Hello,

We make servo drives and sell them to builders of small robots and packaging machines. They keep asking for a matching motor: a flat AC servo motor with holding brake and encoder. We expect to take 20,000 a year over all windings. It is a middle-priced product.

Ratings are 200 W, 0.637 N m continuous and 1.91 N m peak, with speeds up to 5000 rpm. Our 100 V drive gives 2.7 A continuous and 8.4 A peak. It guards the winding by an overload curve. The power cable has six cores: three phases, earth and two for the 24 V (±10 %) brake. With power off the brake must hold 1.2 N m. The drive reads 8192 counts a turn over a serial line.

Customers' machines already have the mount: an 80 mm square flange, a 70 h7 pilot 3 mm high and four M6 screws on a 90 mm circle. The shaft is 14 h6 and 30 mm long, with a 5 x 5 x 16 key. It carries 245 N sideways, 5 mm from its tip, and 68 N along its axis either way.

The motor may reach 110 mm behind the mounting face and must stay inside the flange's square, except on one side. There the leads may run straight out to 75 mm from the shaft's axis before they bend. Robot arms carry it, so keep it under 2.2 kg.

Machines get hosed down in rooms of 0 to 40 °C: IP67, except at the shaft opening, which the machine closes. Both leads need at least 200 mm free length and end in M23 couplers with an outside thread. Power leads get torn, and we want no motors sent back for that: a fitter must be able to change one without opening the motor.

The maker builds small electric motors. Dedicated tools are fine at this volume, but with no more than one side core in any housing's tool. Skilled setting at the bench is available for the encoder only.

**Design reasoning**

**What the shaft has to carry**

200 W at 0.637 N m is 314 rad/s, or 3000 rpm. The side load acts 25 mm in front of the mounting face. With bearing centres 5.9 and 76 mm behind that face, the rear bearing takes 245 × 30.9 / 70.1 = 108 N and the front one 353 N. The highest bending stress is at the grinding relief at the rear end of the front bearing's seat, 14.6 mm across: 108 N × 65.7 mm / 305 mm³ = 23 MPa. Tripled for the sharp groove that is 70 MPa, against about 250 MPa that C45 stands in rotating bending. The hard limit is length: motor, brake and encoder must share 110 mm.

**Wide and short**

The flange is 80 mm square, so the body can be too. A slimmer 60 mm body would save metal, but torque goes with bore squared times length. Scaled from a 74 mm stack to a 54 mm one, the bore falls from 36.4 to 26.6 mm and 18 mm of iron becomes 34 mm. That makes the motor 114 mm long, and the brake loses radius as well. I use the full square, with its corners cut back for the M6 heads. The body ends 98.5 mm behind the face.

**Torque from 18 mm of iron**

Rated torque asks for a shear stress in the gap of 0.637 / (2π × 0.0182² × 0.018) = 17 kPa, which surface magnets of NdFeB can give. The stack is 36 bonded sheets of 0.5 mm M400-50A with twelve slots. Coils wound on single teeth keep the end turns short. Each has 72 turns of 0.6 mm wire, and four in series make a phase.

The rotor has eight poles in two rows of magnets, 3 mm thick in the middle. Twelve slots and eight poles cog every 15 degrees, so the rows stand 7.5 degrees apart and their main cogging cancels. A wound glass band of 0.2 mm backs up the glue and leaves a running gap of 0.5 mm.

I estimate 0.72 N m at 2.7 A and 1.98 N m at 8.4 A, hot. At 5000 rpm that winding generates 0.267 / √3 × 524 = 81 V between lines. The drive's 100 V must also cover resistance and inductance. Hot copper loses 3 × 2.7² × 1.16 Ω × 1.33 = 34 W, which leaves through the frame shrunk round the stack.

**A brake that nobody adjusts**

Only the encoder may be set by hand, so parts ground or turned to length set the brake's gap. Spacers of 7.0 mm, less an armature of 2.8 and a lined disc of 4.0, leave 0.2 mm. A threaded adjuster would allow looser parts but needs a skilled hand on every motor.

Six springs, each pressed from 11.6 to 8.2 mm, give 14.3 N apiece. They clamp the disc between armature and fixed plate: 86 N × 0.35 × 23 mm × 2 faces = 1.38 N m. The coil has 1,300 turns of 0.19 mm wire and takes 24² / 105 = 5.5 W. I estimate a pull of 160 N at 21.6 V and 100 °C, and 125 N over the widest gap.

**Bearings on both sides of the brake**

The rear bearing could sit in front of the brake, but then the encoder's disc would run on a long overhang among lining dust. I put it between brake and encoder.

The front 6202 locates the shaft. Its outer ring stands 0.2 mm proud, so the retainer always clamps it. The rear 6001 floats under a wave spring: 42.4 N/mm × 2.1 mm = 89 N. Over the tolerance of its room this stays between 75 and 98 N, above the 68 N of thrust, but without the spring's own spread. A pull adds to the spring, and the retainer then holds up to 166 N.

**8192 counts beside a switched magnet**

A magnetic sensor at the shaft's end would be simpler and would not mind dust. Here it would sit some 30 mm behind a brake magnet that switches on and off. I choose a glass disc with 2048 lines, read four times each. At 20.3 mm radius a line pitch is 62 µm. Centring the track to 0.01 mm leaves an error of 0.01 / 20.3 rad, about two thirds of a count. A selected shim sets the disc's height. The base can move 0.3 mm each way to trim the read head, and two set screws lock the hub once it is aligned with the magnets.

**Five sections, four round seals**

A single pot over stator and brake would be 68.5 mm deep. At 2 degrees of core draft its wall leans 2.4 mm, nearly all of the 3 mm between a 74 mm bore and the flat side. Five shorter A380 die castings avoid that: front bracket, stator frame, middle bracket, brake housing and encoder cover. They are turned at their joints. Each joint has a spigot with a 1.5 mm O-ring in a 1.2 mm gap, squeezed by a fifth. Spring pins clock the three seams between the bearings, and four M3 x 75 screws pull the four front sections together. Only the brake housing's tool needs a side core, for its window; the encoder lead's outlet is milled instead.

**A power lead that comes off alone**

Soldering the lead inside would save a casting, but each torn lead would then mean a stripped motor. Instead the brake housing has a window under a low terminal box. The phases end in a three-way plug, the brake cores in a two-way plug, and earth in a ring lug on an unpainted pad. The box stands 9.3 mm above the pad, and its rubber bush ends 64.8 mm from the axis.

**Making and buying the rest**

At 20,000 a year, progressive dies pay for the sheets, armature and brake plate; the last two are then ground. Rotor cores, brake magnet body and brake hub are pressed and sintered, so their shapes run straight along the axis. Insulators, bobbin and encoder base are moulded. The shaft is turned and ground. Bearings, magnets, wire, springs for the bearing, code disc, plugs and M23 couplers are bought.

**Assembly and service**

1. Press the rotor through the front bearing; fit circlip and retainer.
2. Guide the wound frame over the rotor, then add the middle bracket.
3. Screw on the tested brake and energise it, so that the disc floats while the hub is pressed in.
4. Add rear bearing, brake housing and tie screws.
5. Plug in the power lead through the window and close the box.
6. Build and set the encoder, then close the cover.

The encoder's cores run once round under the cover's roof, so the cover can lie beside the motor while the plug is worked.

**Check against the brief**

- Rated and peak torque, 5000 rpm: to be tested. The peak estimate is only 4 % above target; if it falls short, the stack needs more sheets. The inductance must be worked out to show 5000 rpm under load.
- Mount, shaft and key: met: 80 mm flange, pilot 70 h7, 3 mm high, four holes on 90 mm, shaft 14 h6, 30 mm out, key 5 x 5 x 16.
- Length: met, 98.5 of 110 mm. Lead side: met, 64.8 of 75 mm. Other sides: not shown. The seams are drawn flush with the flange at 80 mm, so the castings must shrink by their tolerance and paint.
- Mass: 1.9 kg estimated; to be weighed.
- Shaft loads: bending met, 70 of 250 MPa. The front bearing, rated 7650 N, sees about 500 N with thrust: (7650 / 500)³ million turns, or 20,000 h at 3000 rpm. You name no life. Whether the preload always exceeds the thrust is to be tested: 75 N against 68 N means holding the spring's load within 9 %.
- Brake torque and release: to be tested; 1.38 N m calculated. If friction fell to 0.17 it would hold only 0.67 N m, and a robot arm could drop at power-off. So I release the motor for an axis that can fall only with a drive that loads the closed brake with 1.2 N m at every start, the arm's weight included. If the shaft then turns more than 2 degrees, or 46 counts, which is twice the brake's play, the drive may allow only a move to a safe rest. The data sheet must make this a condition, and your drive's program needs the test. This stays open until you confirm it.
- 8192 counts over a serial line: missed so far. The 2048 lines give the counts, but nothing on the board sends them. The counter, the line driver and the sensor's 3.3 V supply, their places on the board and the protocol of your drive are still to be worked out; the model has none of these parts.
- IP67: to be tested. There is no shaft seal.
- 0 to 40 °C: missed so far. On a 250 mm square plate, 6 mm thick, I expect about 105 °C in the winding and 80 °C at the encoder. The brake plug is rated to only 85 °C and the phase plug to 105 °C, so both need a hotter grade; then the temperatures are to be tested.
- Leads: met, about 260 mm free of 200 asked, with outside-threaded M23 couplers. Power lead change: met, only clamp and box come off. The spare is sold with box, bush and clamp already on it, since its phase plug does not pass their holes.
- Side cores and hand setting: met, one core for the window, and only the encoder is set.
- Price: not costed; to be done before release.

Three more weak spots remain. The closed brake leaves about 1 degree of play at the shaft; can your customers' arms take that? The six cores leave none for a temperature sensor, so the winding relies on the drive's overload curve, which must be matched to it. A torn encoder lead still means taking off the rear cover.

design.py (build123d, millimetres) builds the pieces and their assembly, and ends with product, the parts list, where each made piece names the folder of its shop programs. Its other words: bodies: what moves as one, the first standing still; joins: how the copies of a body hold; joints: a tree, each at 0 in the pose drawn; after: joints that move first; holds_by: the pair that keeps a setting, or hand, or load; stops: copies that meet at the end of a range; springs: their two ends; cables: drawn only; order: each copy with the way it comes from, and how far; show: about six seconds of the product at work; part_of: the larger machine; in_place: wound, tied or threaded where it sits; yearly: how many are made in a year; spec: the ratings, loads, sizes and flows of such a product; drives: what moves each axis; tools: tool points with their payload; tolerances: datums, sizes and fits that matter, by piece. Part 1 of 3:

FILE: design.py
"""Flat AC servo motor, 200 W, 100 V, with holding brake and optical encoder."""

import math
from functools import cache

from build123d import *

# Pieces are built about Z, the motor's axis: +Z runs from the mounting face to the rear, +X to the side of the leads.

# Body
SQUARE = 80
HALF = SQUARE / 2
RIB = 26  # from the middle to the wall of a corner recess
RIB_R = 2
FRONT_RECESS_R, REAR_RECESS_R = 6, 8
FRAME_Z, MIDDLE_Z, HOUSING_Z, COVER_Z, END_Z = 11, 42.5, 48, 79.5, 98.5  # the seams and the rear face
FRAME_L, MIDDLE_L, HOUSING_L, COVER_L = MIDDLE_Z - FRAME_Z, HOUSING_Z - MIDDLE_Z, COVER_Z - HOUSING_Z, END_Z - COVER_Z
SEAM = 0.4  # chamfer at each seam
STOCK = 0.5  # on the castings' machined faces
DRAFT, CORE_DRAFT, BOSS_DRAFT = 0.9, 2, 4  # the body's sides lean by the first
TIE_R, TIE_ANGLE, TIE_SINK_D, COVER_SCREW_ANGLE = 41, 30, 3.6, 60
M3_CLEAR, M25_CLEAR = 3.4, 2.9

# Spigots and their O-rings
SMALL_REGISTER, LARGE_REGISTER = 72, 74
SPIGOT_L, SPIGOT_PLAY, SPIGOT_WALL, REGISTER_L = 4.5, 0.02, 3, 5  # h6 in H7: 0.02 to 0.07 of play
CORD, GLAND_AT, GLAND_W, GLAND_DEEP = 1.5, 1.2, 2, 1.2
LEAD_IN = 0.4

# Spring pins: two clock the three seams between the bearings before the O-rings grip, two pair the rotor's cores
PIN_D, PIN_L, PIN_OUT, PIN_HOLE_D, PIN_HOLE_DEEP = 2, 12, 3.5, 2.2, 4
PIN_R, PIN_ANGLE = 39.6, 202

# Flange (the 80 mm servo flange: pilot 70 h7, four M6 on a 90 mm circle)
FLANGE_T, FLANGE_R = 8, 6
PILOT_D, PILOT_H = 70, 3
MOUNT_R, MOUNT_D = 45, 7
RECESS_D, RECESS_Z = 48, 0.6
RETAINER_T, RETAINER_BOSS_D, RETAINER_PAD_D, RETAINER_HOLE_D = 2, 36, 30, 20
RETAINER_SCREW_R = 20.5
RETAINER_TAP_DEEP = 5.5

# Bearings: bore, outside, width, inner ring's shoulder
FRONT_BEARING, REAR_BEARING = (15, 35, 11, 21.4), (12, 28, 8, 17.1)  # 6202, 6001
BEARING_PROUD = 0.2  # 0.04 to 0.24 over the recess's floor, so that the retainer always clamps the outer ring on the lip
FRONT_BEARING_Z, REAR_BEARING_Z = RECESS_Z - BEARING_PROUD, 72
FRONT_SEAT_END = FRONT_BEARING_Z + FRONT_BEARING[2]
REAR_BEARING_END = REAR_BEARING_Z + REAR_BEARING[2]
FRONT_LIP_D, FRONT_BOSS_END, FRONT_BOSS_R, FRONT_BOSS_CHAMFER = 30, 13.2, 20, 2.3  # the chamfer keeps 1.5 from the coils
REAR_LIP_D, REAR_BOSS_END, REAR_BOSS_D = 22, 84.4, 34
WAVE_ROOM, WAVE_T, WAVE_W, WAVES, WAVE_TURNS = 3, 0.45, 2.4, 3.5, 3  # 75 to 98 N over the room's tolerance, more than the rated thrust
CLIP_T, CLIP_GROOVE_W, FRONT_GROOVE_D, REAR_GROOVE_D = 1, 1.1, 14.3, 11.5  # DIN 471

# Stator
STACK_Z, SHEET_T, SHEETS = 17, 0.5, 36  # 0.72 N m at 2.7 A and 1.98 at 8.4 A, with the magnets at 90 C
STACK_L = SHEETS * SHEET_T
STACK_END = STACK_Z + STACK_L
SHRINK_FIT = 0.1
STATOR_BORE, SLOTS, TOOTH_W, SHOE_X, YOKE_X, SLOT_MOUTH, SLOT_R = 36.4, 12, 5, 19.4, 31.5, 2, 0.3
SLOT_PITCH = 360 / SLOTS
MARK_D = 2  # the notch by which the fixtures clock the sheets and the stack
SLOT_SLOPE = math.tan(math.radians(SLOT_PITCH / 2))
STATOR_TURN = -7  # the phase socket lies to one side of the brake's
PAPER_T, PAPER_PROUD, WEDGE_T = 0.25, 1.6, 0.4  # paper and wedge run through the slot and on through both insulators: 1.8 of creepage to the iron
INSULATOR_D, INSULATOR_BORE, SADDLE_T, CHEEK_T, CHEEK_DRAFT, INNER_CHEEK_H, OUTER_CHEEK_H, OUTER_CHEEK_W = 70, 36.8, 2.2, 0.9, 0.5, 3.6, 6.4, 14
STACK_PEG_R, STACK_PEG_D, STACK_PEG_L, STACK_PEG_ANGLES = 33.3, 1.6, 2.5, (0, 150, 210)  # from the marked tooth
STACK_KEY_ANGLE, STACK_KEY_R, STACK_KEY_W, STACK_KEY_PLAY = 180, 34, 2.6, 0.3  # the frame's key, and the insulator's tab for the board
COIL_X0, COIL_X1, COIL_GAP, COIL_BUILD = SHOE_X + PAPER_T + WEDGE_T, YOKE_X - PAPER_T, 0.8, 3.8  # twice the gap is the winding needle's way
SADDLE_HALF = TOOTH_W / 2 + PAPER_T
COIL_WIRE, COIL_START_R, COIL_END_R, COIL_HOLE = 0.6, 29.2, 21.3, 0.9
RING_BOARD_Z, RING_BOARD_D, RING_BOARD_BORE, RING_BOARD_T = STACK_END + OUTER_CHEEK_H, 66.8, 39, 1

# Phase socket and plug (Molex Micro-Fit 3.0, one row), and their way through the middle bracket
PHASES, PHASE_PITCH, PHASE_PAD_R, PHASE_PAD_HOLE = 3, 3, 28.6, 1
PHASE_PEG_X, PHASE_PEG_Y, PHASE_PEG_D = -1.96, 6, 1.27
PHASE_SOCKET_X, PHASE_SOCKET_W, PHASE_SOCKET_H = (-2.47, 1.9), 9.65, 9.9
PHASE_PLUG_X, PHASE_PLUG_W, PHASE_PLUG_IN, PHASE_PLUG_L, PHASE_LATCH_X = (-2.9, 2.35), 9.85, 6.3, 14, 4.3
PHASE_PIN_D, PHASE_PIN_H, PHASE_TAIL_L, CONTACT_IN = 0.85, 8.5, 1.4, 1
PHASE_WAY_X, PHASE_WAY_W, PHASE_WAY_R = (25.2, 33.3), 11.8, 2

# Rotor
POLES, ROW_OFFSET, ROW_L = 8, 7.5, STACK_L / 2
CORE_D, CORE_BORE, CORE_RIB_W, CORE_RIB_H, CORE_PIN_R = 28.9, 18, 1.5, 0.6, 11.7
MAGNET_T, MAGNET_EDGE_T, MAGNET_ANGLE, GLUE_LINE = 3, 1, 38, 0.05
ROTOR_D = CORE_D + 2 * (GLUE_LINE + MAGNET_T)
BALANCE_T, SLEEVE_T, BOND = 2, 0.2, 0.04
PRESS_FIT = 0.025  # JS6 on js5: 0.016 to 0.034
BEARING_FIT = 0.005  # js5 about this size makes k5

# Shaft, with a DIN 6885 key
SHAFT_D, SHAFT_OUT, JOURNAL_Z = 14, 30, -2
KEY_W, KEY_L, KEY_FIT, KEYWAY_DEEP, KEYWAY_L = 5, 16, 0.02, 3, 18.5
CENTRE_D, CENTRE_PILOT_D, CENTRE_DEEP = 3, 1.6, 3
COLLAR_D, WAIST_D, HUB_BORE, TAIL_D, TAIL_Z, SHAFT_END = 20, 16, 14, 8, 83.5, 95.3
RELIEF_W, RELIEF_DEEP, SHAFT_CHAMFER = 1.1, 0.2, 0.3

# Brake
BRAKE_Z, BRAKE_D, BRAKE_L, BRAKE_BORE, BRAKE_PLAY, BRAKE_REGISTER_L = 49.5, 64, 15, 17.4, 0.2, 1.5
COIL_ROOM_R0, COIL_ROOM_R1, COIL_ROOM_DEEP = 16.5, 25, 12  # pulls 160 N at 21.6 V and 100 C, 125 N over the widest gap
BRAKE_BOLT_R, BRAKE_MOUNT_ANGLE, SPACER_ANGLE, SPRING_ANGLE = 28.5, 71, 49, 30
CHANNEL_W = 20.6  # through the outer pole and the armature, for both sockets
SPRINGS, SPRING_D, SPRING_WIRE, SPRING_COILS, SPRING_FREE, SPRING_POCKET_D, SPRING_POCKET_DEEP = 6, 4, 0.6, 8, 11.6, 4.4, 8  # 86 N in all: 1.4 N m at a friction of 0.35
BOBBIN_T, BOBBIN_TUBE_T, BOBBIN_L, BOBBIN_PLAY, POTTING_T = 0.9, 1, 11, 0.2, 0.7
TERMINAL_Y, TERMINAL_W, TERMINAL_END, TERMINAL_HOLE_D, WIRE_SLOT_W, BRAKE_COIL_WIRE = 5.75, 6.5, 32, 1, 1, 0.19
BRAKE_SOCKET_X, BRAKE_SOCKET_W, BRAKE_SOCKET_DEEP, BRAKE_SOCKET_H, BRAKE_PIN_X, BRAKE_PIN_D, BRAKE_PITCH = 33.6, 5.9, 7.6, 4.8, 26.6, 0.6, 2  # JST PH
BRAKE_GAP, ARMATURE_T, ARMATURE_BORE, NOTCH_PLAY, NOTCH_RELIEF = 0.2, 2.8, 19.2, 0.15, 0.3
CARRIER_T, CARRIER_D, CARRIER_NOTCHES, CARRIER_NOTCH_D, LINING_T, DISC_D, LINING_BORE = 0.8, 47, 8, 2, 1.6, 50, 42
PLATE_T, PLATE_D, PLATE_BORE, PLATE_EAR_R = 2.4, 51, 40, 5
SPACER_D, SPACER_BORE, SPACER_NOSE_D, SPACER_NOSE_L, SPACER_SEAT_DEEP, SPACER_TAP_DEEP = 5.8, 3.1, 4.3, 1.2, 1.5, 7.5
HUB_Z, HUB_L, HUB_NOSE_D, HUB_SQUARE, HUB_SQUARE_L, HUB_CORNER_R, HUB_PLAY = 65.3, 6, 17.6, 22, 3, 2, 0.1  # the square runs 0.8 +- 0.3 behind the armature; 1 degree of play in all
POLE_Z = BRAKE_Z + BRAKE_L
ARMATURE_Z = POLE_Z + BRAKE_GAP
DISC_Z = ARMATURE_Z + ARMATURE_T
DISC_T = CARRIER_T + 2 * LINING_T
PLATE_Z = DISC_Z + DISC_T
SPACER_L = PLATE_Z - POLE_Z
SPRING_L = SPRING_POCKET_DEEP + BRAKE_GAP
MIDDLE_WEB_T, MIDDLE_BOSS_H, MIDDLE_HOLE_D = 2.5, 5, 17
END_WALL_T, INNER_BOSS_H, INNER_RIB_H = 2.5, 4.5, 4.2

# Encoder
BOARD_T = 1.6
CODE_DISC_Z, CODE_DISC_D, CODE_DISC_T, TRACK_R, LAMP_ANGLE = 86.3, 44, 1, 20.3, 90  # 0.6 +- 0.3 under the mask, 0.8 over the lamp
CENTRING_ROOM = 0.2  # in the glass's bore, within which its track is set true to the shaft
SHIM_D, SHIM_T = 14, 0.5
DISC_HUB_D, DISC_FLANGE_D, SET_SCREW_Z, SET_SCREW_ANGLES, SLIP_FIT = 14, 20, 92.8, (120, 210), 0.02
DISC_FLANGE_T = CODE_DISC_Z - TAIL_Z - SHIM_T  # the hub stands on the shim, and the shim on the shaft's shoulder
BASE_FLOOR_T, BASE_WALL_R, BASE_WALL_T, BASE_D, BASE_SEAT_R = 2, 23.5, 1.8, 63, 32.3
BASE_TRIM = 0.3  # each way on its pilot and screws, to set the mask on the tracks
BASE_SCREW_R, BASE_SCREW_ANGLE, POST_R, POST_ANGLE, POST_D, POST_HOLE_D = 28.5, 30, 27, 60, 5, 1.9
PEG_R, PEG_ANGLES, PEG_D, PEG_HOLE_D = 24.4, (135, 225), 1.3, 1.5
ENCODER_BOARD_Z, ENCODER_BOARD_D, ENCODER_BOARD_BORE, ENCODER_BOARD_FLAT, BOARD_HOLE_D = 89.5, 61, 17, 23, 2.4
KEY_NOTCH_W = 3.4  # over the base's screws, so that the read head is trimmed, and comes off, whole
LAMP_Z, LAMP_D, LAMP_L, LAMP_LEG_R, LAMP_PITCH, LAMP_LEG_W, LAMP_HOLE_D = 81.5, 4.6, 4, 27.5, 2.54, 0.45, 0.9
SENSOR_W, SENSOR_T, MASK_T = 5, 0.9, 0.7
SOCKET_X, SOCKET_W, SOCKET_DEEP, SOCKET_H, SOCKET_PITCH, ENCODER_CORES = 22, 9.5, 4.1, 4.2, 1.25, 5  # JST GH

# Cover
COVER_WALL, COVER_EDGE_R, STEP_DEEP, STEP_R = 2.2, 1, 4, 4
HEAD_POCKET_D, HEAD_POCKET_DEEP, COVER_TAP_DEEP = 6.2, 14, 6
GUARD_R, GUARD_T, GUARD_H = 8.8, 1.6, 4.5  # keeps the lead's service loop off the turning hub

# Lead outlets
POWER_LEAD_D, ENCODER_LEAD_D, POWER_OUTLET_Z, ENCODER_OUTLET_Z = 7, 6, 64.5, 89
CORE_WIRE_D, BRAKE_WIRE_D, SIGNAL_WIRE_D = 1.6, 1.1, 0.9
OUTLET_X, OUTLET_HOLE_D, OUTLET_SCREW_Y, OUTLET_TAP_DEEP, OUTLET_BOSS_X, OUTLET_BOSS_W = 39.3, 9, 11.5, 5.5, 30.6, 6
CLAMP_L, CLAMP_W, CLAMP_T, CLAMP_H, CLAMP_ROOM = 32, 16, 3.5, 7, 1
BUSH_FLANGE_D, BUSH_FLANGE_T, BUSH_SQUEEZE, BUSH_NECK_L, BUSH_NOSE_D, BUSH_L, BUSH_GRIP = 12, 2.4, 0.5, 2, 10.4, 14, 0.2

# Terminal box over a window in the brake housing
PAD_X, WINDOW_W, WINDOW_R = 41.5, 19, 2
BOX_L, BOX_W, BOX_H, BOX_R, BOX_WALL, BOX_EAR_T, BOX_DRAFT = 42, 29, 8.5, 4, 2.2, 2.7, 3
BOX_SCREW_X, BOX_SCREW_Y, BOX_TAP_DEEP, BOX_POCKET_R, BOX_FOOT_D = 15, 10, 5.3, 3.2, 5.4
BOX_CLAMP_TURN, BOX_BLOCK_X = 45, 5.2  # the clamp's threads lie in two solid corners, clear of the earth screw
GASKET_T, BOX_FOOT_H = 1, 0.8  # the feet land on the pad and leave the gasket squeezed by a fifth
EARTH_Y, EARTH_SWING = -14, 20
LUG_D, LUG_T, LUG_L, LUG_BARREL_D, LUG_BARREL_L, WASHER_T = 5.5, 0.6, 9.5, 2.6, 5, 0.5
BOX_X = PAD_X + BOX_FOOT_H
BOX_TOP = BOX_X + BOX_H

CONNECTOR_L, SHELL_L, BARREL_D, BARREL_BORE = 54, 37, 23, 19
JACKET_IN, INSERT_Z, INSERT_L = 10, 28, 14
POWER_CONNECTOR, ENCODER_CONNECTOR = ((118, -6, 41.7), -102, 38), ((124, 27, 67.5), -69, 23)
POWER_PINS, ENCODER_PINS = (6, 5.5, 2), (5, 6.5, 1)  # count, circle's radius, diameter
CABLE_TIE_AT, CABLE_TIE_HEADING, CABLE_TIE_DIP = (106, 77, 87), -44, 8


# ---------------------------------------------------------------- sketches and places

def lean(height, degrees):
    return height * math.tan(math.radians(degrees))


def polar(r, degrees):
    return r * math.cos(math.radians(degrees)), r * math.sin(math.radians(degrees))


def spaced(count, first=0):
    return [first + k * 360 / count for k in range(count)]


def swung(point, degrees):
    """A corner (x, y, radius) turned about the axis."""
    x, y, _ = Vector(*point[:2]).rotate(Axis.Z, degrees)
    return (x, y, *point[2:])


def rearward(z):
    return Plane.XY.offset(z)


def forward(z):
    return Plane((0, 0, z), x_dir=(1, 0, 0), z_dir=(0, 0, -1))


def outline(corners, plane=Plane.XY):
    """A face through corners (x, y) or (x, y, radius)."""
    with BuildSketch(plane) as s:
        Polygon(*[c[:2] for c in corners], align=None)
        for x, y, radius in (c for c in corners if len(c) == 3):
            fillet(s.vertices().sort_by_distance((x, y, 0))[0], radius)
    face = s.sketch.face()
    return face if face.normal_at().dot(plane.z_dir) > 0 else -face


def section(corners):
    """A half section of corners (r, z), to be revolved."""
    return outline(corners, Plane.XZ)


def ring(r0, r1, z0, z1):
    return section([(r0, z0), (r1, z0), (r1, z1), (r0, z1)])


def body_outline(recess_r, z, inset=0.0):
    """The square with its four recessed corners, set in all round by inset."""
    half, rib = HALF - inset, RIB - inset
    corner = [(half, rib, RIB_R - inset), (rib, rib, recess_r + inset), (rib, half, RIB_R - inset)]
    return outline([swung(c, a) for a in spaced(4) for c in corner], rearward(z))


def spigot(d, z, way):
    """From the shoulder at z along a spigot, over its O-ring groove, to its end."""
    r = (d - SPIGOT_PLAY) / 2
    steps = [(r, 0), (r, GLAND_AT), (d / 2 - GLAND_DEEP, GLAND_AT), (d / 2 - GLAND_DEEP, GLAND_AT + GLAND_W),
             (r, GLAND_AT + GLAND_W), (r, SPIGOT_L - LEAD_IN), (r - LEAD_IN, SPIGOT_L)]
    return [(x, z + way * h) for x, h in steps]


def spigot_cut(d, z, way):
    """What is turned off a seam face and its spigot."""
    tip, far, inner = z + way * SPIGOT_L, z + way * (SPIGOT_L + 1), d / 2 - SPIGOT_WALL - 1
    return section([(SQUARE, z), *spigot(d, z, way), (inner, tip), (inner, far), (SQUARE, far)])


def cast_spigot(d, z, way):
    """The spigot as cast, solid to the axis."""
    r, root, tip = d / 2 + 0.3, z + way * STOCK, z + way * (SPIGOT_L + STOCK)
    foot = r + lean(SPIGOT_L, BOSS_DRAFT)
    return section([(0, z), (foot + 0.55, z), (foot + 0.55, root), (foot, root, 0.55), (r, tip), (0, tip)])


def register(d, z, way, length=REGISTER_L):
    """From a seam face at z into the bore that takes a spigot."""
    return [(d / 2 + LEAD_IN, z), (d / 2, z + way * 2 * LEAD_IN), (d / 2, z + way * length)]


def register_cut(d, z=0, way=1):
    """What is turned off a seam face and the bore in it."""
    return section([(SQUARE, z), *register(d, z, way), (d / 2 - 2, z + way * REGISTER_L), (d / 2 - 2, z - way), (SQUARE, z - way)])


def pins(r, angles, d, plane):
    """Circles on a pitch circle, to be extruded along the plane's normal."""
    with BuildSketch(plane) as s:
        with Locations(*[polar(r, a * plane.z_dir.Z) for a in angles]):
            Circle(d / 2)
    return s.sketch


def dots(spots, d, z):
    with BuildSketch(rearward(z)) as s:
        with Locations(*spots):
            Circle(d / 2)
    return s.sketch


def spokes(r0, r1, angles, width, plane):
    with BuildSketch(plane) as s:
        with Locations(*[Rot(0, 0, a * plane.z_dir.Z) * Pos((r0 + r1) / 2, 0) for a in angles]):
            Rectangle(r1 - r0, width)
    return s.sketch


@cache
def cast_block(recess_r, wide_end, narrow_end, seam=True):
    """A length of the body as cast: parted at its wide end, drafted toward the other, and chamfered there for the seam."""
    run, slope = math.copysign(1, narrow_end - wide_end), max(lean(abs(narrow_end - wide_end), DRAFT), 0.25)
    ends = [(narrow_end - run * SEAM, slope), (narrow_end + run * STOCK, slope + SEAM + STOCK)] if seam else [(narrow_end, slope)]
    with BuildPart() as p:
        loft([body_outline(recess_r, z, inset) for z, inset in [(wide_end - run * STOCK, 0), *ends]], ruled=True)
    return p.part


def outlet_bosses(z, root):
    """Two ribs from the end wall at root, which keep the clamp's threads blind."""
    length, outer = root - z + OUTLET_BOSS_W / 2, OUTLET_X - 1.5
    with BuildPart() as p:
        with BuildSketch(rearward(root - length)):
            with Locations(*[((OUTLET_BOSS_X + outer) / 2, side * OUTLET_SCREW_Y) for side in (1, -1)]):
                SlotOverall(outer - OUTLET_BOSS_X, OUTLET_BOSS_W)
        extrude(amount=length, taper=-3)
    return p.part


def outlet_cut(z):
    """The flat for a lead clamp, its bush's hole and its two blind threads."""
    seat = Plane((OUTLET_X, 0, z), x_dir=(0, 1, 0), z_dir=(1, 0, 0))
    with BuildPart() as p:
        with BuildSketch(seat):
            SlotOverall(CLAMP_L + CLAMP_ROOM, CLAMP_W + CLAMP_ROOM)
        extrude(amount=2)
        with BuildSketch(seat):
            Circle(OUTLET_HOLE_D / 2)
        extrude(amount=-6)
        for side in (1, -1):
            add(tapped(3, 0.5, OUTLET_TAP_DEEP, Plane((OUTLET_X, side * OUTLET_SCREW_Y, z), z_dir=(1, 0, 0))))
    return p.part


def tapped(d, pitch, deep, plane):
    """A blind tapped hole into the plane: thread, run-out of the tap drill, and its point."""
    core, drilled = (d - pitch) / 2, deep + 3 * pitch
    with BuildPart() as p:
        revolve(section([(0, 0), (d / 2, 0), (d / 2, -deep), (core, -deep), (core, -drilled), (0, -drilled - lean(core, 20))]), Axis.Z)
    return plane.location * p.part


def pin_hole(d, deep, z, way):
    """A blind hole for a spring pin, from the seam at z."""
    with BuildPart() as p:
        revolve(section([(0, 0), (d / 2, 0), (d / 2, way * deep), (0, way * (deep + lean(d / 2, 31)))]), Axis.Z)
    return Pos(*polar(PIN_R, PIN_ANGLE), z) * p.part


TIE_ANGLES, COVER_SCREW_ANGLES, MOUNT_ANGLES = spaced(4, TIE_ANGLE), spaced(4, COVER_SCREW_ANGLE), spaced(4, 45)
RETAINER_ANGLES, BASE_SCREW_ANGLES, POST_ANGLES = spaced(3), spaced(3, BASE_SCREW_ANGLE), spaced(3, POST_ANGLE)
BRAKE_MOUNT_ANGLES, SPACER_ANGLES, SPRING_ANGLES = spaced(3, BRAKE_MOUNT_ANGLE), spaced(3, SPACER_ANGLE), spaced(SPRINGS, SPRING_ANGLE)
TOOTH_ANGLES = spaced(SLOTS, SLOT_PITCH / 2)
MARKED_TOOTH = STATOR_TURN + TOOTH_ANGLES[0]
BOX_SCREWS = [(x * BOX_SCREW_X, y * BOX_SCREW_Y) for x, y in ((1, 1), (-1, 1), (-1, -1), (1, -1))]
BOX_CLAMP_SCREWS = [polar(OUTLET_SCREW_Y, a) for a in spaced(2, BOX_CLAMP_TURN)]


# ---------------------------------------------------------------- housings

FRONT_FACE = [(PILOT_D / 2, 0), (PILOT_D / 2, LEAD_IN - PILOT_H), (PILOT_D / 2 - LEAD_IN, -PILOT_H)]
FRONT_BORE = [(RECESS_D / 2 + LEAD_IN, -PILOT_H), (RECESS_D / 2, LEAD_IN - PILOT_H), (RECESS_D / 2, RECESS_Z),
              (FRONT_BEARING[1] / 2 + LEAD_IN, RECESS_Z), (FRONT_BEARING[1] / 2, RECESS_Z + LEAD_IN),
              (FRONT_BEARING[1] / 2, FRONT_SEAT_END), (FRONT_LIP_D / 2, FRONT_SEAT_END), (FRONT_LIP_D / 2, FRONT_BOSS_END + 1)]


def front_room():
    """The room for the end turns, between six ribs and round three screw bosses."""
    rim, mouth, web_z, shelf_z, rib_z = LARGE_REGISTER / 2 - 0.35, FRAME_Z + STOCK, 0.5, 3.3, 5.8
    with BuildPart() as p:
        revolve(section([(FRONT_BOSS_R - FRONT_BOSS_CHAMFER - 2, FRONT_BOSS_END + 2), (FRONT_BOSS_R + 0.2, FRONT_BOSS_END - FRONT_BOSS_CHAMFER - 0.2),
                         (FRONT_BOSS_R + 0.7, shelf_z, 0.8), (RECESS_D / 2 + 1.5, shelf_z, 1.5), (RECESS_D / 2 + 3.5, web_z, 1),
                         (PILOT_D / 2 - 3.5, web_z, 1), (PILOT_D / 2 - 1.5, shelf_z, 1.5), (rim - 0.5, shelf_z, 0.8), (rim, mouth), (rim, FRONT_BOSS_END + 2)]), Axis.Z)
        extrude(spokes(FRONT_BOSS_R - 1, rim + 1, spaced(6), 2.8, rearward(0)), rib_z, taper=BOSS_DRAFT, mode=Mode.SUBTRACT)
        fillet(p.edges(Select.NEW), 0.6)
        extrude(pins(RETAINER_SCREW_R, RETAINER_ANGLES, 7, rearward(shelf_z - 1)), FRAME_Z - shelf_z, taper=BOSS_DRAFT, mode=Mode.SUBTRACT)
    return p.part


@cache
def cast_front_bracket():
    nose, slope = -PILOT_H - STOCK, lean(FLANGE_T + STOCK, 1.5)
    seat, recess, lip = FRONT_BEARING[1] / 2 - 0.3, RECESS_D / 2 - 0.3, FRONT_LIP_D / 2 - 0.4
    with BuildPart() as p:
        for z, inset in ((-STOCK, 0), (FLANGE_T, slope)):
            with BuildSketch(rearward(z)):
                RectangleRounded(SQUARE - 2 * inset, SQUARE - 2 * inset, FLANGE_R - inset)
        loft(ruled=True)
        loft([body_outline(FRONT_RECESS_R, z, slope + inset) for z, inset in ((FLANGE_T, 0), (FRAME_Z - SEAM, 0.1), (FRAME_Z + STOCK, 0.1 + SEAM + STOCK))], ruled=True)
        revolve(section([(0, nose), (PILOT_D / 2 + 0.3, nose), (PILOT_D / 2 + 0.5, -STOCK, 0.55), (PILOT_D / 2 + 1.5, -STOCK), (PILOT_D / 2 + 1.5, 0),
                         (FRONT_BOSS_R + 1, 0), (FRONT_BOSS_R + 1, FRONT_BOSS_END), (0, FRONT_BOSS_END)]), Axis.Z)
        add(front_room(), mode=Mode.SUBTRACT)
        revolve(section([(0, nose), (recess, nose), (recess - 0.4, RECESS_Z - STOCK, 0.8), (seat, RECESS_Z - STOCK), (seat - 0.5, FRONT_SEAT_END - STOCK, 0.8),
                         (lip, FRONT_SEAT_END - STOCK), (lip - 0.2, FRONT_BOSS_END), (0, FRONT_BOSS_END)]), Axis.Z, mode=Mode.SUBTRACT)
        extrude(pins(MOUNT_R, MOUNT_ANGLES, MOUNT_D - 0.2, forward(FLANGE_T)), FLANGE_T + STOCK, taper=3.2, mode=Mode.SUBTRACT)
        extrude(pins(TIE_R, COVER_SCREW_ANGLES, 4.4, forward(FRAME_Z + STOCK)), FLANGE_T + STOCK, taper=3.5, mode=Mode.SUBTRACT)  # cored out
        for plane in (rearward(-STOCK), forward(FRAME_Z + STOCK)):
            extrude(pins(TIE_R, TIE_ANGLES, 2.5, plane), FRAME_Z / 2 + STOCK, taper=3, mode=Mode.SUBTRACT)
    return p.part


def make_front_bracket():
    with BuildPart() as p:
        add(cast_front_bracket())
        revolve(section([(SQUARE, 0), *FRONT_FACE, *FRONT_BORE, (0, FRONT_BOSS_END + 1), (0, -PILOT_H - 1), (SQUARE, -PILOT_H - 1)]), Axis.Z, mode=Mode.SUBTRACT)
        revolve(register_cut(LARGE_REGISTER, FRAME_Z, -1), Axis.Z, mode=Mode.SUBTRACT)
        with Locations(forward(0)):
            with PolarLocations(MOUNT_R, 4, MOUNT_ANGLES[0]):
                Hole(MOUNT_D / 2)
            with PolarLocations(TIE_R, 4, -TIE_ANGLE):
                CounterSinkHole(3 / 2, TIE_SINK_D / 2, counter_sink_angle=90)
        for a in RETAINER_ANGLES:
            add(tapped(2.5, 0.45, RETAINER_TAP_DEEP, Plane((*polar(RETAINER_SCREW_R, a), RECESS_Z), z_dir=(0, 0, -1))), mode=Mode.SUBTRACT)
        add(pin_hole(PIN_D, PIN_L - PIN_OUT, FRAME_Z, -1), mode=Mode.SUBTRACT)
    return p.part


RETAINER_D = RECESS_D - 0.4


@cache
def cast_bearing_retainer():
    """Z = 0 is the face that clamps the bearing."""
    top, r, boss = -PILOT_H - FRONT_BEARING_Z, RETAINER_D / 2, RETAINER_BOSS_D / 2
    with BuildPart() as p:
        revolve(section([(r, STOCK), (r - 0.15, -RETAINER_T, 0.3), (boss, -RETAINER_T), (boss - 0.2, top + 0.3, 1), (RETAINER_PAD_D / 2 + 0.1, top + 0.3),
                         (RETAINER_PAD_D / 2, top), (RETAINER_HOLE_D / 2 + 0.1, top), (RETAINER_HOLE_D / 2, top + 1.5),
                         (13.5, top + 1.5, 0.8), (14, STOCK)]), Axis.Z)  # hollow over the circlip
        extrude(pins(RETAINER_SCREW_R, RETAINER_ANGLES, M25_CLEAR + 0.3, forward(STOCK)), RETAINER_T + STOCK, taper=BOSS_DRAFT, mode=Mode.SUBTRACT)
    return p.part


def make_bearing_retainer():
    with BuildPart() as p:
        add(cast_bearing_retainer())
        split(bisect_by=Plane.XY, keep=Keep.BOTTOM)
    return p.part


STACK_SEAT = STACK_Z - FRAME_Z
FRAME_BORE = [*register(LARGE_REGISTER, FRAME_L, -1, FRAME_L - STACK_SEAT), (LARGE_REGISTER / 2 - 2, STACK_SEAT)]
FRAME_HOLE_D, FRAME_HOLE_DRAFT, FRAME_NECK_Z = 5, 2.5, 2


@cache
def cast_stator_frame():
    """Four holes pass the tie screws, four core out the other ribs, and a key under the stack's seat clocks the stator."""
    bore, step, tip, rim = LARGE_REGISTER / 2 - 0.3, STACK_SEAT + STOCK, -SPIGOT_L - STOCK, LARGE_REGISTER / 2 - SPIGOT_WALL + 0.2
    with BuildPart() as p:
        add(cast_block(FRONT_RECESS_R, FRAME_L, 0))
        revolve(cast_spigot(LARGE_REGISTER, 0, -1), Axis.Z)
        revolve(section([(0, tip), (rim, tip), (rim - 0.4, FRAME_NECK_Z), (bore - 1.3, FRAME_NECK_Z, 1), (bore - 1, step), (bore - 0.7, step), (bore, FRAME_L + STOCK), (0, FRAME_L + STOCK)]),
                Axis.Z, mode=Mode.SUBTRACT)
        extrude(spokes(STACK_KEY_R, bore - 0.3, [MARKED_TOOTH + STACK_KEY_ANGLE], STACK_KEY_W, rearward(FRAME_NECK_Z)), STACK_SEAT - FRAME_NECK_Z - 0.4, taper=BOSS_DRAFT)
        for plane in (rearward(-STOCK), forward(FRAME_L + STOCK)):
            extrude(pins(TIE_R, TIE_ANGLES + COVER_SCREW_ANGLES, FRAME_HOLE_D, plane), FRAME_L / 2 + STOCK, taper=FRAME_HOLE_DRAFT, mode=Mode.SUBTRACT)
    return p.part


def make_stator_frame():
    with BuildPart() as p:
        add(cast_stator_frame())
        revolve(section([(FRAME_BORE[-1][0], FRAME_L + 1), (SQUARE, FRAME_L + 1), (SQUARE, FRAME_L), *FRAME_BORE]), Axis.Z, mode=Mode.SUBTRACT)
        revolve(spigot_cut(LARGE_REGISTER, 0, -1), Axis.Z, mode=Mode.SUBTRACT)
        for z, way in ((0, 1), (FRAME_L, -1)):
            add(pin_hole(PIN_HOLE_D, PIN_HOLE_DEEP, z, way), mode=Mode.SUBTRACT)
    return p.part


BRAKE_SEAT = BRAKE_Z - MIDDLE_Z
PHASE_WAY_END = BRAKE_SEAT - MIDDLE_WEB_T - 1.5
MIDDLE_BORE = [((BRAKE_D + BRAKE_PLAY) / 2 + LEAD_IN, BRAKE_SEAT + BRAKE_REGISTER_L), ((BRAKE_D + BRAKE_PLAY) / 2, BRAKE_SEAT + BRAKE_REGISTER_L - LEAD_IN),
               ((BRAKE_D + BRAKE_PLAY) / 2, BRAKE_SEAT), (MIDDLE_HOLE_D / 2, BRAKE_SEAT), (MIDDLE_HOLE_D / 2, BRAKE_SEAT - MIDDLE_WEB_T - 1)]


@cache
def cast_middle_bracket():
    """Its web closes the stator's room and carries the brake."""
    rim, web, land = LARGE_REGISTER / 2 - SPIGOT_WALL + 0.2, BRAKE_SEAT - MIDDLE_WEB_T, BRAKE_SEAT + BRAKE_REGISTER_L
    front, rear, hole = -SPIGOT_L - STOCK, MIDDLE_L + SPIGOT_L + STOCK, MIDDLE_HOLE_D / 2 - 0.4
    with BuildPart() as p:
        add(cast_block(FRONT_RECESS_R, 0, MIDDLE_L))
        revolve(cast_spigot(LARGE_REGISTER, 0, -1), Axis.Z)
        revolve(cast_spigot(LARGE_REGISTER, MIDDLE_L, 1), Axis.Z)
        revolve(section([(0, front), (rim, front), (rim - 0.5, web, 1), (hole, web), (hole - 0.25, BRAKE_SEAT + STOCK), (BRAKE_D / 2 - 0.5, BRAKE_SEAT + STOCK),
                         (BRAKE_D / 2 - 0.2, land), (rim - 0.3, land, 0.8), (rim, rear), (0, rear)]), Axis.Z, mode=Mode.SUBTRACT)
        with BuildSketch(forward(web)):
            with PolarLocations(BRAKE_BOLT_R + 1.5, 3, -BRAKE_MOUNT_ANGLE):
                SlotCenterToCenter(3, 7)
        extrude(amount=MIDDLE_BOSS_H - MIDDLE_WEB_T, taper=BOSS_DRAFT)
    return p.part


def make_middle_bracket():
    with BuildPart() as p:
        add(cast_middle_bracket())
        revolve(spigot_cut(LARGE_REGISTER, 0, -1), Axis.Z, mode=Mode.SUBTRACT)
        revolve(spigot_cut(LARGE_REGISTER, MIDDLE_L, 1), Axis.Z, mode=Mode.SUBTRACT)
        revolve(section([(0, MIDDLE_BORE[0][1]), *MIDDLE_BORE, (0, MIDDLE_BORE[-1][1])]), Axis.Z, mode=Mode.SUBTRACT)
        for r, angles, d in ((TIE_R, TIE_ANGLES, M3_CLEAR), (BRAKE_BOLT_R, BRAKE_MOUNT_ANGLES, 3), (PIN_R, [PIN_ANGLE], PIN_D)):
            extrude(pins(r, angles, d, rearward(-1)), MIDDLE_L + SPIGOT_L + 1, mode=Mode.SUBTRACT)
        with BuildSketch(rearward(PHASE_WAY_END)):
            with PolarLocations(sum(PHASE_WAY_X) / 2, 1, STATOR_TURN):
                RectangleRounded(PHASE_WAY_X[1] - PHASE_WAY_X[0], PHASE_WAY_W, PHASE_WAY_R)
        extrude(amount=MIDDLE_L + SPIGOT_L, mode=Mode.SUBTRACT)
    return p.part


SEAT_MOUTH, SEAT_FLOOR, BOSS_END = REAR_BEARING_Z - HOUSING_Z, REAR_BEARING_END + WAVE_ROOM - HOUSING_Z, REAR_BOSS_END - HOUSING_Z
REAR_BORE = [(REAR_BEARING[1] / 2 + LEAD_IN, SEAT_MOUTH), (REAR_BEARING[1] / 2, SEAT_MOUTH + LEAD_IN), (REAR_BEARING[1] / 2, SEAT_FLOOR),
             (REAR_LIP_D / 2, SEAT_FLOOR), (REAR_LIP_D / 2, BOSS_END + 1)]


WINDOW_Z, HOUSING_MOUTH, HOUSING_ROOM_L = POWER_OUTLET_Z - HOUSING_Z, LARGE_REGISTER / 2 - 0.35, HOUSING_L - END_WALL_T


def window():
    """The way in for both plugs of the power lead."""
    with BuildPart() as p:
        with BuildSketch(Plane.YZ.offset(BRAKE_D / 2 + 2)):
            with Locations((0, WINDOW_Z)):
                RectangleRounded(WINDOW_W, WINDOW_W, WINDOW_R)
        extrude(amount=BRAKE_D / 2, taper=-CORE_DRAFT)
    return p.part


@cache
def cast_brake_housing():
    """A cup whose end wall carries the rear bearing and the encoder, and whose side has a pad for the terminal box."""
    mouth, wall, boss, seat = HOUSING_MOUTH, HOUSING_ROOM_L, REAR_BOSS_D / 2, REAR_BEARING[1] / 2 - 0.3
    tip, rim, floor = HOUSING_L + SPIGOT_L + STOCK, SMALL_REGISTER / 2 - SPIGOT_WALL + 0.2, HOUSING_L + STOCK
    pad, half = PAD_X + STOCK + lean(HOUSING_L, DRAFT), BOX_L / 2 + 1
    with BuildPart() as p:
        add(cast_block(REAR_RECESS_R, 0, HOUSING_L))
        extrude(outline([(HALF - 2, -half - 2), (pad, -half, 1), (pad, half, 1), (HALF - 2, half + 2)], rearward(-STOCK)), STOCK + WINDOW_Z + BOX_W / 2, taper=DRAFT)
        revolve(cast_spigot(SMALL_REGISTER, HOUSING_L, 1), Axis.Z)
        revolve(section([(0, -STOCK), (mouth, -STOCK), (mouth - lean(wall, CORE_DRAFT), wall, 1), (boss + 0.4, wall, 1), (boss, SEAT_MOUTH, 0.8), (seat, SEAT_MOUTH),
                         (seat - 0.5, SEAT_FLOOR - STOCK, 0.8), (REAR_LIP_D / 2 - 0.4, SEAT_FLOOR - STOCK), (REAR_LIP_D / 2 - 0.6, BOSS_END), (boss + 0.3, BOSS_END),
                         (boss + 0.5, floor, 0.55), (rim - 0.4, floor), (rim, tip), (0, tip)]), Axis.Z, mode=Mode.SUBTRACT)
        inside = forward(wall + 1)
        extrude(spokes(boss - 1, mouth + 0.5, spaced(6, BASE_SCREW_ANGLE), 2.4, inside), INNER_RIB_H - END_WALL_T + 1, taper=6)
        fillet(p.edges(Select.NEW), 0.6)
        extrude(pins(BASE_SCREW_R, BASE_SCREW_ANGLES, 7, inside), INNER_BOSS_H - END_WALL_T + 1, taper=6)
        add(window(), mode=Mode.SUBTRACT)
        extrude(pins(TIE_R, TIE_ANGLES, 5, rearward(-STOCK)), HOUSING_L + 2 * STOCK, taper=1.5, mode=Mode.SUBTRACT)
        for d, plane, deep in ((5, rearward(-STOCK), 18), (2.4, forward(floor), COVER_TAP_DEEP + 1.5)):
            extrude(pins(TIE_R, COVER_SCREW_ANGLES, d, plane), deep, taper=CORE_DRAFT, mode=Mode.SUBTRACT)
    return p.part


def make_brake_housing():
    """The pad is milled and kept free of paint: it is the gasket's seat and the earth lug's."""
    pad = Plane((PAD_X, 0, WINDOW_Z), x_dir=(0, 1, 0), z_dir=(1, 0, 0))
    with BuildPart() as p:
        add(cast_brake_housing())
        revolve(register_cut(LARGE_REGISTER), Axis.Z, mode=Mode.SUBTRACT)
        revolve(spigot_cut(SMALL_REGISTER, HOUSING_L, 1), Axis.Z, mode=Mode.SUBTRACT)
        revolve(section([(0, SEAT_MOUTH), *REAR_BORE, (0, BOSS_END + 1)]), Axis.Z, mode=Mode.SUBTRACT)
        revolve(ring(REAR_BOSS_D / 2, BASE_SEAT_R, HOUSING_L, BOSS_END + 1), Axis.Z, mode=Mode.SUBTRACT)
        extrude(pins(BASE_SCREW_R, BASE_SCREW_ANGLES, 2.5, forward(HOUSING_L)), INNER_BOSS_H + 1, mode=Mode.SUBTRACT)
        for a in COVER_SCREW_ANGLES:
            add(tapped(3, 0.5, COVER_TAP_DEEP, Plane((*polar(TIE_R, a), HOUSING_L))), mode=Mode.SUBTRACT)
        split(bisect_by=pad, keep=Keep.BOTTOM)
        for spot in BOX_SCREWS:
            add(tapped(3, 0.5, BOX_TAP_DEEP, Plane(pad.from_local_coords(spot), z_dir=pad.z_dir)), mode=Mode.SUBTRACT)
        with Locations(pad.location * Pos(EARTH_Y, 0)):
            Hole(3 / 2, PAD_X - BRAKE_D / 2)
        add(pin_hole(PIN_HOLE_D, PIN_HOLE_DEEP, 0, 1), mode=Mode.SUBTRACT)
    return p.part


@cache
def cast_encoder_cover():
    mouth, roof, step, root = SMALL_REGISTER / 2 - 0.35, COVER_L - COVER_WALL, COVER_L - STEP_DEEP, lean(GUARD_H, BOSS_DRAFT)
    x, y = (v - STEP_R for v in polar(TIE_R, COVER_SCREW_ANGLE))
    with BuildPart() as p:
        add(cast_block(REAR_RECESS_R, 0, COVER_L, False))
        fillet(p.faces().sort_by(Axis.Z)[-1].edges(), COVER_EDGE_R)
        for a in spaced(4):
            corners = [swung(c, a) for c in [(x, y, STEP_R), (HALF, y), (HALF, HALF + 2), (x, HALF + 2)]]
            extrude(outline(corners, rearward(step)), STEP_DEEP + 1, taper=-3, mode=Mode.SUBTRACT)
        revolve(section([(0, -STOCK), (mouth, -STOCK), (mouth - lean(roof, 2.4), roof, 1.5), (GUARD_R + GUARD_T + root, roof, 0.8), (GUARD_R + GUARD_T, roof - GUARD_H),
                         (GUARD_R, roof - GUARD_H), (GUARD_R - root, roof, 0.5), (0, roof)]), Axis.Z, mode=Mode.SUBTRACT)
        add(outlet_bosses(ENCODER_OUTLET_Z - COVER_Z, roof + 0.5))
        extrude(pins(TIE_R, TIE_ANGLES, HEAD_POCKET_D, rearward(-STOCK)), HEAD_POCKET_DEEP, taper=2.5, mode=Mode.SUBTRACT)
        extrude(pins(TIE_R, COVER_SCREW_ANGLES, M3_CLEAR + 2 * lean(step + STOCK, 2.5), rearward(-STOCK)), step + STOCK, taper=2.5, mode=Mode.SUBTRACT)
    return p.part


def make_encoder_cover():
    with BuildPart() as p:
        add(cast_encoder_cover())
        revolve(register_cut(SMALL_REGISTER), Axis.Z, mode=Mode.SUBTRACT)
        add(outlet_cut(ENCODER_OUTLET_Z - COVER_Z), mode=Mode.SUBTRACT)
    return p.part


# ---------------------------------------------------------------- lead outlets

def box_room(z=0, inset=0.0, blocks=True):
    """The room for the cores, which passes between the four screws; one of its bays covers the earth screw."""
    x0, y0 = (v - BOX_POCKET_R - BOX_WALL - inset for v in (BOX_SCREW_X, BOX_SCREW_Y))
    x1, y1 = (v / 2 - BOX_WALL - inset for v in (BOX_L, BOX_W))
    right, left = ([(x1, y0, 2 - inset), (x, y0, 3 + inset), (x, y1, 2 - inset)] for x in (BOX_BLOCK_X - inset if blocks else x0, x0))
    half = [*right, *[(-x, y, r) for x, y, r in left[::-1]]]
    return outline([*half, *[(-x, -y, r) for x, y, r in half]], rearward(z))


@cache
def cast_terminal_box():
    """Z = 0 is the face on the gasket."""
    roof = BOX_H - BOX_WALL
    with BuildPart() as p:
        with BuildSketch():
            RectangleRounded(BOX_L, BOX_W, BOX_R)
        extrude(amount=BOX_H, taper=CORE_DRAFT)
        fillet(p.faces().sort_by(Axis.Z)[-1].edges(), COVER_EDGE_R)
        with BuildSketch(rearward(BOX_EAR_T)):
            with Locations(*[(x + math.copysign(5, x), y + math.copysign(5, y)) for x, y in BOX_SCREWS]):
                RectangleRounded(10 + 2 * BOX_POCKET_R, 10 + 2 * BOX_POCKET_R, BOX_POCKET_R)
        extrude(amount=BOX_H, taper=-CORE_DRAFT, mode=Mode.SUBTRACT)
        loft([box_room(), box_room(roof, lean(roof, BOX_DRAFT))], ruled=True, mode=Mode.SUBTRACT)
        fillet(p.edges().filter_by_position(Axis.Z, roof, roof), 0.55)
        with BuildSketch(forward(BOX_H)):
            Circle(OUTLET_HOLE_D / 2)
        extrude(amount=BOX_WALL, taper=BOSS_DRAFT, mode=Mode.SUBTRACT)
        with BuildSketch(forward(0)):
            with Locations(*BOX_SCREWS):
                Circle(BOX_FOOT_D / 2)
        extrude(amount=BOX_FOOT_H, taper=BOSS_DRAFT)
        with BuildSketch(rearward(-BOX_FOOT_H)):
            with Locations(*BOX_SCREWS):
                Circle(M3_CLEAR / 2)
        extrude(amount=BOX_FOOT_H + BOX_EAR_T, taper=-BOSS_DRAFT, mode=Mode.SUBTRACT)
    return p.part


def make_terminal_box():
    with BuildPart() as p:
        add(cast_terminal_box())
        for spot in BOX_CLAMP_SCREWS:
            add(tapped(3, 0.5, OUTLET_TAP_DEEP, Plane((*spot, BOX_H))), mode=Mode.SUBTRACT)
    return p.part


def make_box_gasket():
    with BuildPart() as p:
        with BuildSketch():
            RectangleRounded(BOX_L, BOX_W, BOX_R)
            add(box_room(blocks=False), mode=Mode.SUBTRACT)
            with Locations(*BOX_SCREWS):
                Circle(BOX_FOOT_D / 2, mode=Mode.SUBTRACT)
        extrude(amount=GASKET_T)
    return p.part


def make_lead_clamp():
    seat, pocket, nose = BUSH_FLANGE_T - BUSH_SQUEEZE, BUSH_FLANGE_D / 2 + 0.5, BUSH_NOSE_D / 2 - 0.15
    with BuildPart() as p:
        with BuildSketch():
            SlotOverall(CLAMP_L, CLAMP_W)
        extrude(amount=CLAMP_T, taper=3)
        with BuildSketch(rearward(CLAMP_T)):
            Circle(CLAMP_W / 2 - 0.9)
        extrude(amount=CLAMP_H - CLAMP_T, taper=BOSS_DRAFT)
        fillet(p.faces().sort_by(Axis.Z)[-1].edges(), 0.8)
        revolve(section([(0, 0), (pocket + 0.2, 0), (pocket, seat), (nose, seat), (nose - 0.4, CLAMP_H), (0, CLAMP_H)]), Axis.Z, mode=Mode.SUBTRACT)
        extrude(pins(OUTLET_SCREW_Y, spaced(2), M3_CLEAR + 0.5, Plane.XY), CLAMP_T, taper=BOSS_DRAFT, mode=Mode.SUBTRACT)
    return p.part


def make_bush(lead_d):
    """The clamp squeezes the flange on the housing and wedges the nose on the jacket."""
    bore, neck = (lead_d - BUSH_GRIP) / 2, OUTLET_HOLE_D / 2
    with BuildPart() as p:
        revolve(section([(bore, -BUSH_NECK_L), (neck - 0.2, -BUSH_NECK_L), (neck, 0), (BUSH_FLANGE_D / 2, 0), (BUSH_FLANGE_D / 2, BUSH_FLANGE_T),
                         (BUSH_NOSE_D / 2, BUSH_FLANGE_T), (neck - 0.1, BUSH_L, 0.4), (bore, BUSH_L)]), Axis.Z)
    return p.part


def make_power_bush():
    return make_bush(POWER_LEAD_D)


def make_encoder_bush():
    return make_bush(ENCODER_LEAD_D)


# ---------------------------------------------------------------- stator

SHOE_Y = SHOE_X * SLOT_SLOPE - SLOT_MOUTH / 2 / math.cos(math.radians(SLOT_PITCH / 2))


def both_flanks(corners):
    """Corners given about a tooth on +X, for the slot beside it turned onto +X: this flank's, and the other's on the way back."""
    flank = [swung(c, -SLOT_PITCH / 2) for c in corners]
    return flank, [(x, -y, *r) for x, y, *r in flank[::-1]]


def slot_middle(x):
    """Where faces at x along two neighbouring teeth meet."""
    return math.hypot(x, x * SLOT_SLOPE), 0


def slot_wall():
    flank, other = both_flanks([(SHOE_X, TOOTH_W / 2, SLOT_R), (YOKE_X, TOOTH_W / 2, SLOT_R)])
    return [*flank, (*slot_middle(YOKE_X), 1), *other]


def slot_corners():
    """One slot about +X, between two teeth, open into the bore."""
    tip, other = both_flanks([(SHOE_X, SHOE_Y, SLOT_R)])
    return [(STATOR_BORE / 2 - 1, -SLOT_MOUTH / 2, SLOT_R), *tip, *slot_wall(), *other, (STATOR_BORE / 2 - 1, SLOT_MOUTH / 2, SLOT_R)]


def make_lamination():
    slot = outline(slot_corners())
    with BuildPart() as p:
        with BuildSketch():
            Circle((LARGE_REGISTER + SHRINK_FIT) / 2)
            Circle(STATOR_BORE / 2, mode=Mode.SUBTRACT)
            with PolarLocations(0, SLOTS):
                add(slot, mode=Mode.SUBTRACT)
            with Locations(polar(LARGE_REGISTER / 2, TOOTH_ANGLES[0])):
                Circle(MARK_D / 2, mode=Mode.SUBTRACT)
            with Locations(*[polar(STACK_PEG_R, TOOTH_ANGLES[0] + a) for a in STACK_PEG_ANGLES]):
                Circle(STACK_PEG_D / 2, mode=Mode.SUBTRACT)
        extrude(amount=SHEET_T)
    return p.part

def make_tooth_insulator():
    """Covers one end of the stack, Z = 0, with a saddle and two cheeks on each tooth; the marked tooth lies along +X.
    Three pegs hold it on the stack, a notch takes the frame's key, and a tab clocks the board."""
    slot = outline(slot_corners())
    saddle = outline([(-TOOTH_W / 2, 0), (TOOTH_W / 2, 0), (TOOTH_W / 2, SADDLE_T, 0.5), (-TOOTH_W / 2, SADDLE_T, 0.5)], Plane.YZ.offset(SHOE_X - CHEEK_T / 2))
    with BuildPart() as p:
        with BuildSketch():
            Circle(INSULATOR_D / 2)
            Circle(INSULATOR_BORE / 2, mode=Mode.SUBTRACT)
            with PolarLocations(0, SLOTS, SLOT_PITCH / 2):
                add(slot, mode=Mode.SUBTRACT)
            with PolarLocations(STACK_KEY_R + 2 - STACK_KEY_PLAY, 1, STACK_KEY_ANGLE):
                RectangleRounded(4, STACK_KEY_W + STACK_KEY_PLAY, 0.3, mode=Mode.SUBTRACT)
        extrude(amount=PAPER_PROUD)
        for x, width, height in ((SHOE_X - CHEEK_T, 2 * (SHOE_Y - 0.5), INNER_CHEEK_H), (YOKE_X, OUTER_CHEEK_W, OUTER_CHEEK_H)):
            extrude(spokes(x, x + CHEEK_T, spaced(SLOTS), width, rearward(PAPER_PROUD)), height - PAPER_PROUD, taper=CHEEK_DRAFT)
        extrude([Rot(0, 0, a) * saddle for a in spaced(SLOTS)], YOKE_X - SHOE_X + CHEEK_T)
        extrude(spokes(YOKE_X + 0.05, YOKE_X + CHEEK_T - 0.05, [STACK_KEY_ANGLE], STACK_KEY_W, rearward(OUTER_CHEEK_H)), RING_BOARD_T)
        extrude(pins(STACK_PEG_R, STACK_PEG_ANGLES, STACK_PEG_D, forward(0)), STACK_PEG_L)
        chamfer(p.faces().group_by(Axis.Z)[0].edges(), 0.3)
    return p.part


def make_slot_paper():
    """Lines one slot about +X from shoe tip to shoe tip; Z = 0 is the stack's middle."""
    tip, other_tip = both_flanks([(SHOE_X + PAPER_T, SHOE_Y), (SHOE_X, SHOE_Y)])
    inside, other_inside = both_flanks([(SHOE_X + PAPER_T, SADDLE_HALF), (COIL_X1, SADDLE_HALF)])
    with BuildPart() as p:
        extrude(outline([*tip, *slot_wall(), *other_tip, *other_inside[::-1], slot_middle(COIL_X1), *inside[::-1]]), STACK_L / 2 + PAPER_PROUD, both=True)
    return p.part


def make_slot_wedge():
    """Shuts the slot's mouth over both edges of the paper."""
    edge, other = both_flanks([(SHOE_X + PAPER_T, SADDLE_HALF), (COIL_X0, SADDLE_HALF)])
    with BuildPart() as p:
        extrude(outline([*edge, slot_middle(COIL_X0), *other, slot_middle(SHOE_X + PAPER_T)]), STACK_L / 2 + PAPER_PROUD, both=True)
    return p.part


def make_stator_coil():
    """72 turns on a tooth, with both ends led up through the connection board; Z = 0 is the stack's middle."""
    length, corner = STACK_L + 2 * SADDLE_T, SADDLE_T - PAPER_PROUD
    with BuildPart() as p:
        for x in (COIL_X0, (SADDLE_HALF + COIL_BUILD + COIL_GAP) / SLOT_SLOPE, COIL_X1):
            build = min(x * SLOT_SLOPE - COIL_GAP - SADDLE_HALF, COIL_BUILD)
            with BuildSketch(Plane.YZ.offset(x)):
                RectangleRounded(2 * (SADDLE_HALF + build), length + 2 * build, corner + build)
        loft(ruled=True)
        with BuildSketch(Plane.YZ):
            RectangleRounded(2 * SADDLE_HALF, length, corner)
        extrude(amount=YOKE_X, mode=Mode.SUBTRACT)
        with BuildSketch(rearward(length / 2 + 0.4)):
            with Locations((COIL_START_R, 0), (COIL_END_R, 0)):
                Circle(COIL_WIRE / 2)
        extrude(amount=OUTER_CHEEK_H - SADDLE_T + RING_BOARD_T)
    return p.part


PHASE_PINS = [(0, (k - 1) * PHASE_PITCH) for k in range(PHASES)]
PHASE_PEGS = [(PHASE_PEG_X, side * PHASE_PEG_Y) for side in (1, -1)]
BOARD_NOTCH_R, BOARD_NOTCH_W, BOARD_NOTCH_ANGLE = YOKE_X - 0.6, STACK_KEY_W + STACK_KEY_PLAY, TOOTH_ANGLES[0] + STACK_KEY_ANGLE


def make_connection_board():
    with BuildPart() as p:
        revolve(ring(RING_BOARD_BORE / 2, RING_BOARD_D / 2, 0, RING_BOARD_T), Axis.Z)
        for r in (COIL_START_R, COIL_END_R):
            extrude(pins(r, TOOTH_ANGLES, COIL_HOLE, Plane.XY), RING_BOARD_T, mode=Mode.SUBTRACT)
        with BuildSketch(Pos(PHASE_PAD_R, 0)):
            for spots, d in ((PHASE_PINS, PHASE_PAD_HOLE), (PHASE_PEGS, PHASE_PEG_D)):
                with Locations(*spots):
                    Circle(d / 2)
        with BuildSketch():
            with PolarLocations(BOARD_NOTCH_R + 2.5, 1, BOARD_NOTCH_ANGLE):
                RectangleRounded(5, BOARD_NOTCH_W, 0.5)
        extrude(amount=RING_BOARD_T, mode=Mode.SUBTRACT)
    return p.part


def phase_nose(tight=0.0):
    """The plug's three silos as one; two cut corners key it."""
    x0, x1, y = PHASE_SOCKET_X[0] + 0.6, PHASE_SOCKET_X[1] - 0.6, (PHASE_SOCKET_W + tight) / 2 - 0.6
    return outline([(x0, 0.8 - y), (x0 + 0.8, -y), (x1, -y), (x1, y), (x0 + 0.8, y), (x0, y - 0.8)], forward(PHASE_SOCKET_H))


def make_phase_socket():
    """Z = 0 is the board's top, X = 0 the row of pins; the latch's catch faces +X."""
    back, front = PHASE_SOCKET_X
    with BuildPart() as p:
        extrude(spokes(back, front, [0], PHASE_SOCKET_W, Plane.XY), PHASE_SOCKET_H)
        extrude(spokes(back, front, [0], 2 * PHASE_PEG_Y + 0.65, Plane.XY), 2)
        extrude(spokes(front, front + 1.2, [0], 1.4, forward(PHASE_SOCKET_H - 1)), 1.5)
        extrude(phase_nose(), PHASE_PLUG_IN, mode=Mode.SUBTRACT)
        extrude(dots(PHASE_PEGS, PHASE_PEG_D - 0.05, 0), -PHASE_TAIL_L)
        extrude(dots(PHASE_PINS, PHASE_PIN_D, 0), PHASE_SOCKET_H, mode=Mode.SUBTRACT)
    return p.part


def make_phase_pin():
    """Round for square."""
    with BuildPart() as p:
        revolve(section([(0, -PHASE_TAIL_L), (PHASE_PIN_D / 2, -PHASE_TAIL_L), (PHASE_PIN_D / 2, PHASE_PIN_H, 0.3), (0, PHASE_PIN_H)]), Axis.Z)
    return p.part


PHASE_PLUG_TOP = PHASE_SOCKET_H - PHASE_PLUG_IN + PHASE_PLUG_L


def make_phase_plug():
    back, front = PHASE_PLUG_X
    with BuildPart() as p:
        extrude(phase_nose(PRESS_FIT), PHASE_PLUG_IN)
        extrude(spokes(back, front, [0], PHASE_PLUG_W, rearward(PHASE_SOCKET_H)), PHASE_PLUG_L - PHASE_PLUG_IN)
        extrude(spokes(front, PHASE_LATCH_X, [0], 3, rearward(PHASE_SOCKET_H + 1)), 1.5)
        extrude(spokes(PHASE_LATCH_X - 1, PHASE_LATCH_X, [0], 3, forward(PHASE_PLUG_TOP - 1)), PHASE_PLUG_L - 4)
        extrude(dots(PHASE_PINS, CORE_WIRE_D, PHASE_PLUG_TOP), -PHASE_PLUG_L, mode=Mode.SUBTRACT)
    return p.part


def make_phase_contact():
    """Two leaves spring on the pin; the other end is crimped on a core."""
    mouth, end, bore = PHASE_PLUG_TOP - PHASE_PLUG_L + CONTACT_IN, PHASE_PLUG_TOP - CONTACT_IN, (PHASE_PIN_D - PRESS_FIT) / 2
    outside = (CORE_WIRE_D + PRESS_FIT) / 2
    with BuildPart() as p:
        revolve(section([(bore, mouth), (outside, mouth), (outside, end), (0, end), (0, PHASE_PIN_H + 1), (bore, PHASE_PIN_H + 1)]), Axis.Z)
        extrude(spokes(-CORE_WIRE_D, CORE_WIRE_D, [0], PHASE_PIN_D / 3, forward(PHASE_PIN_H + 0.8)), PHASE_PIN_H, mode=Mode.SUBTRACT)
    return p.part
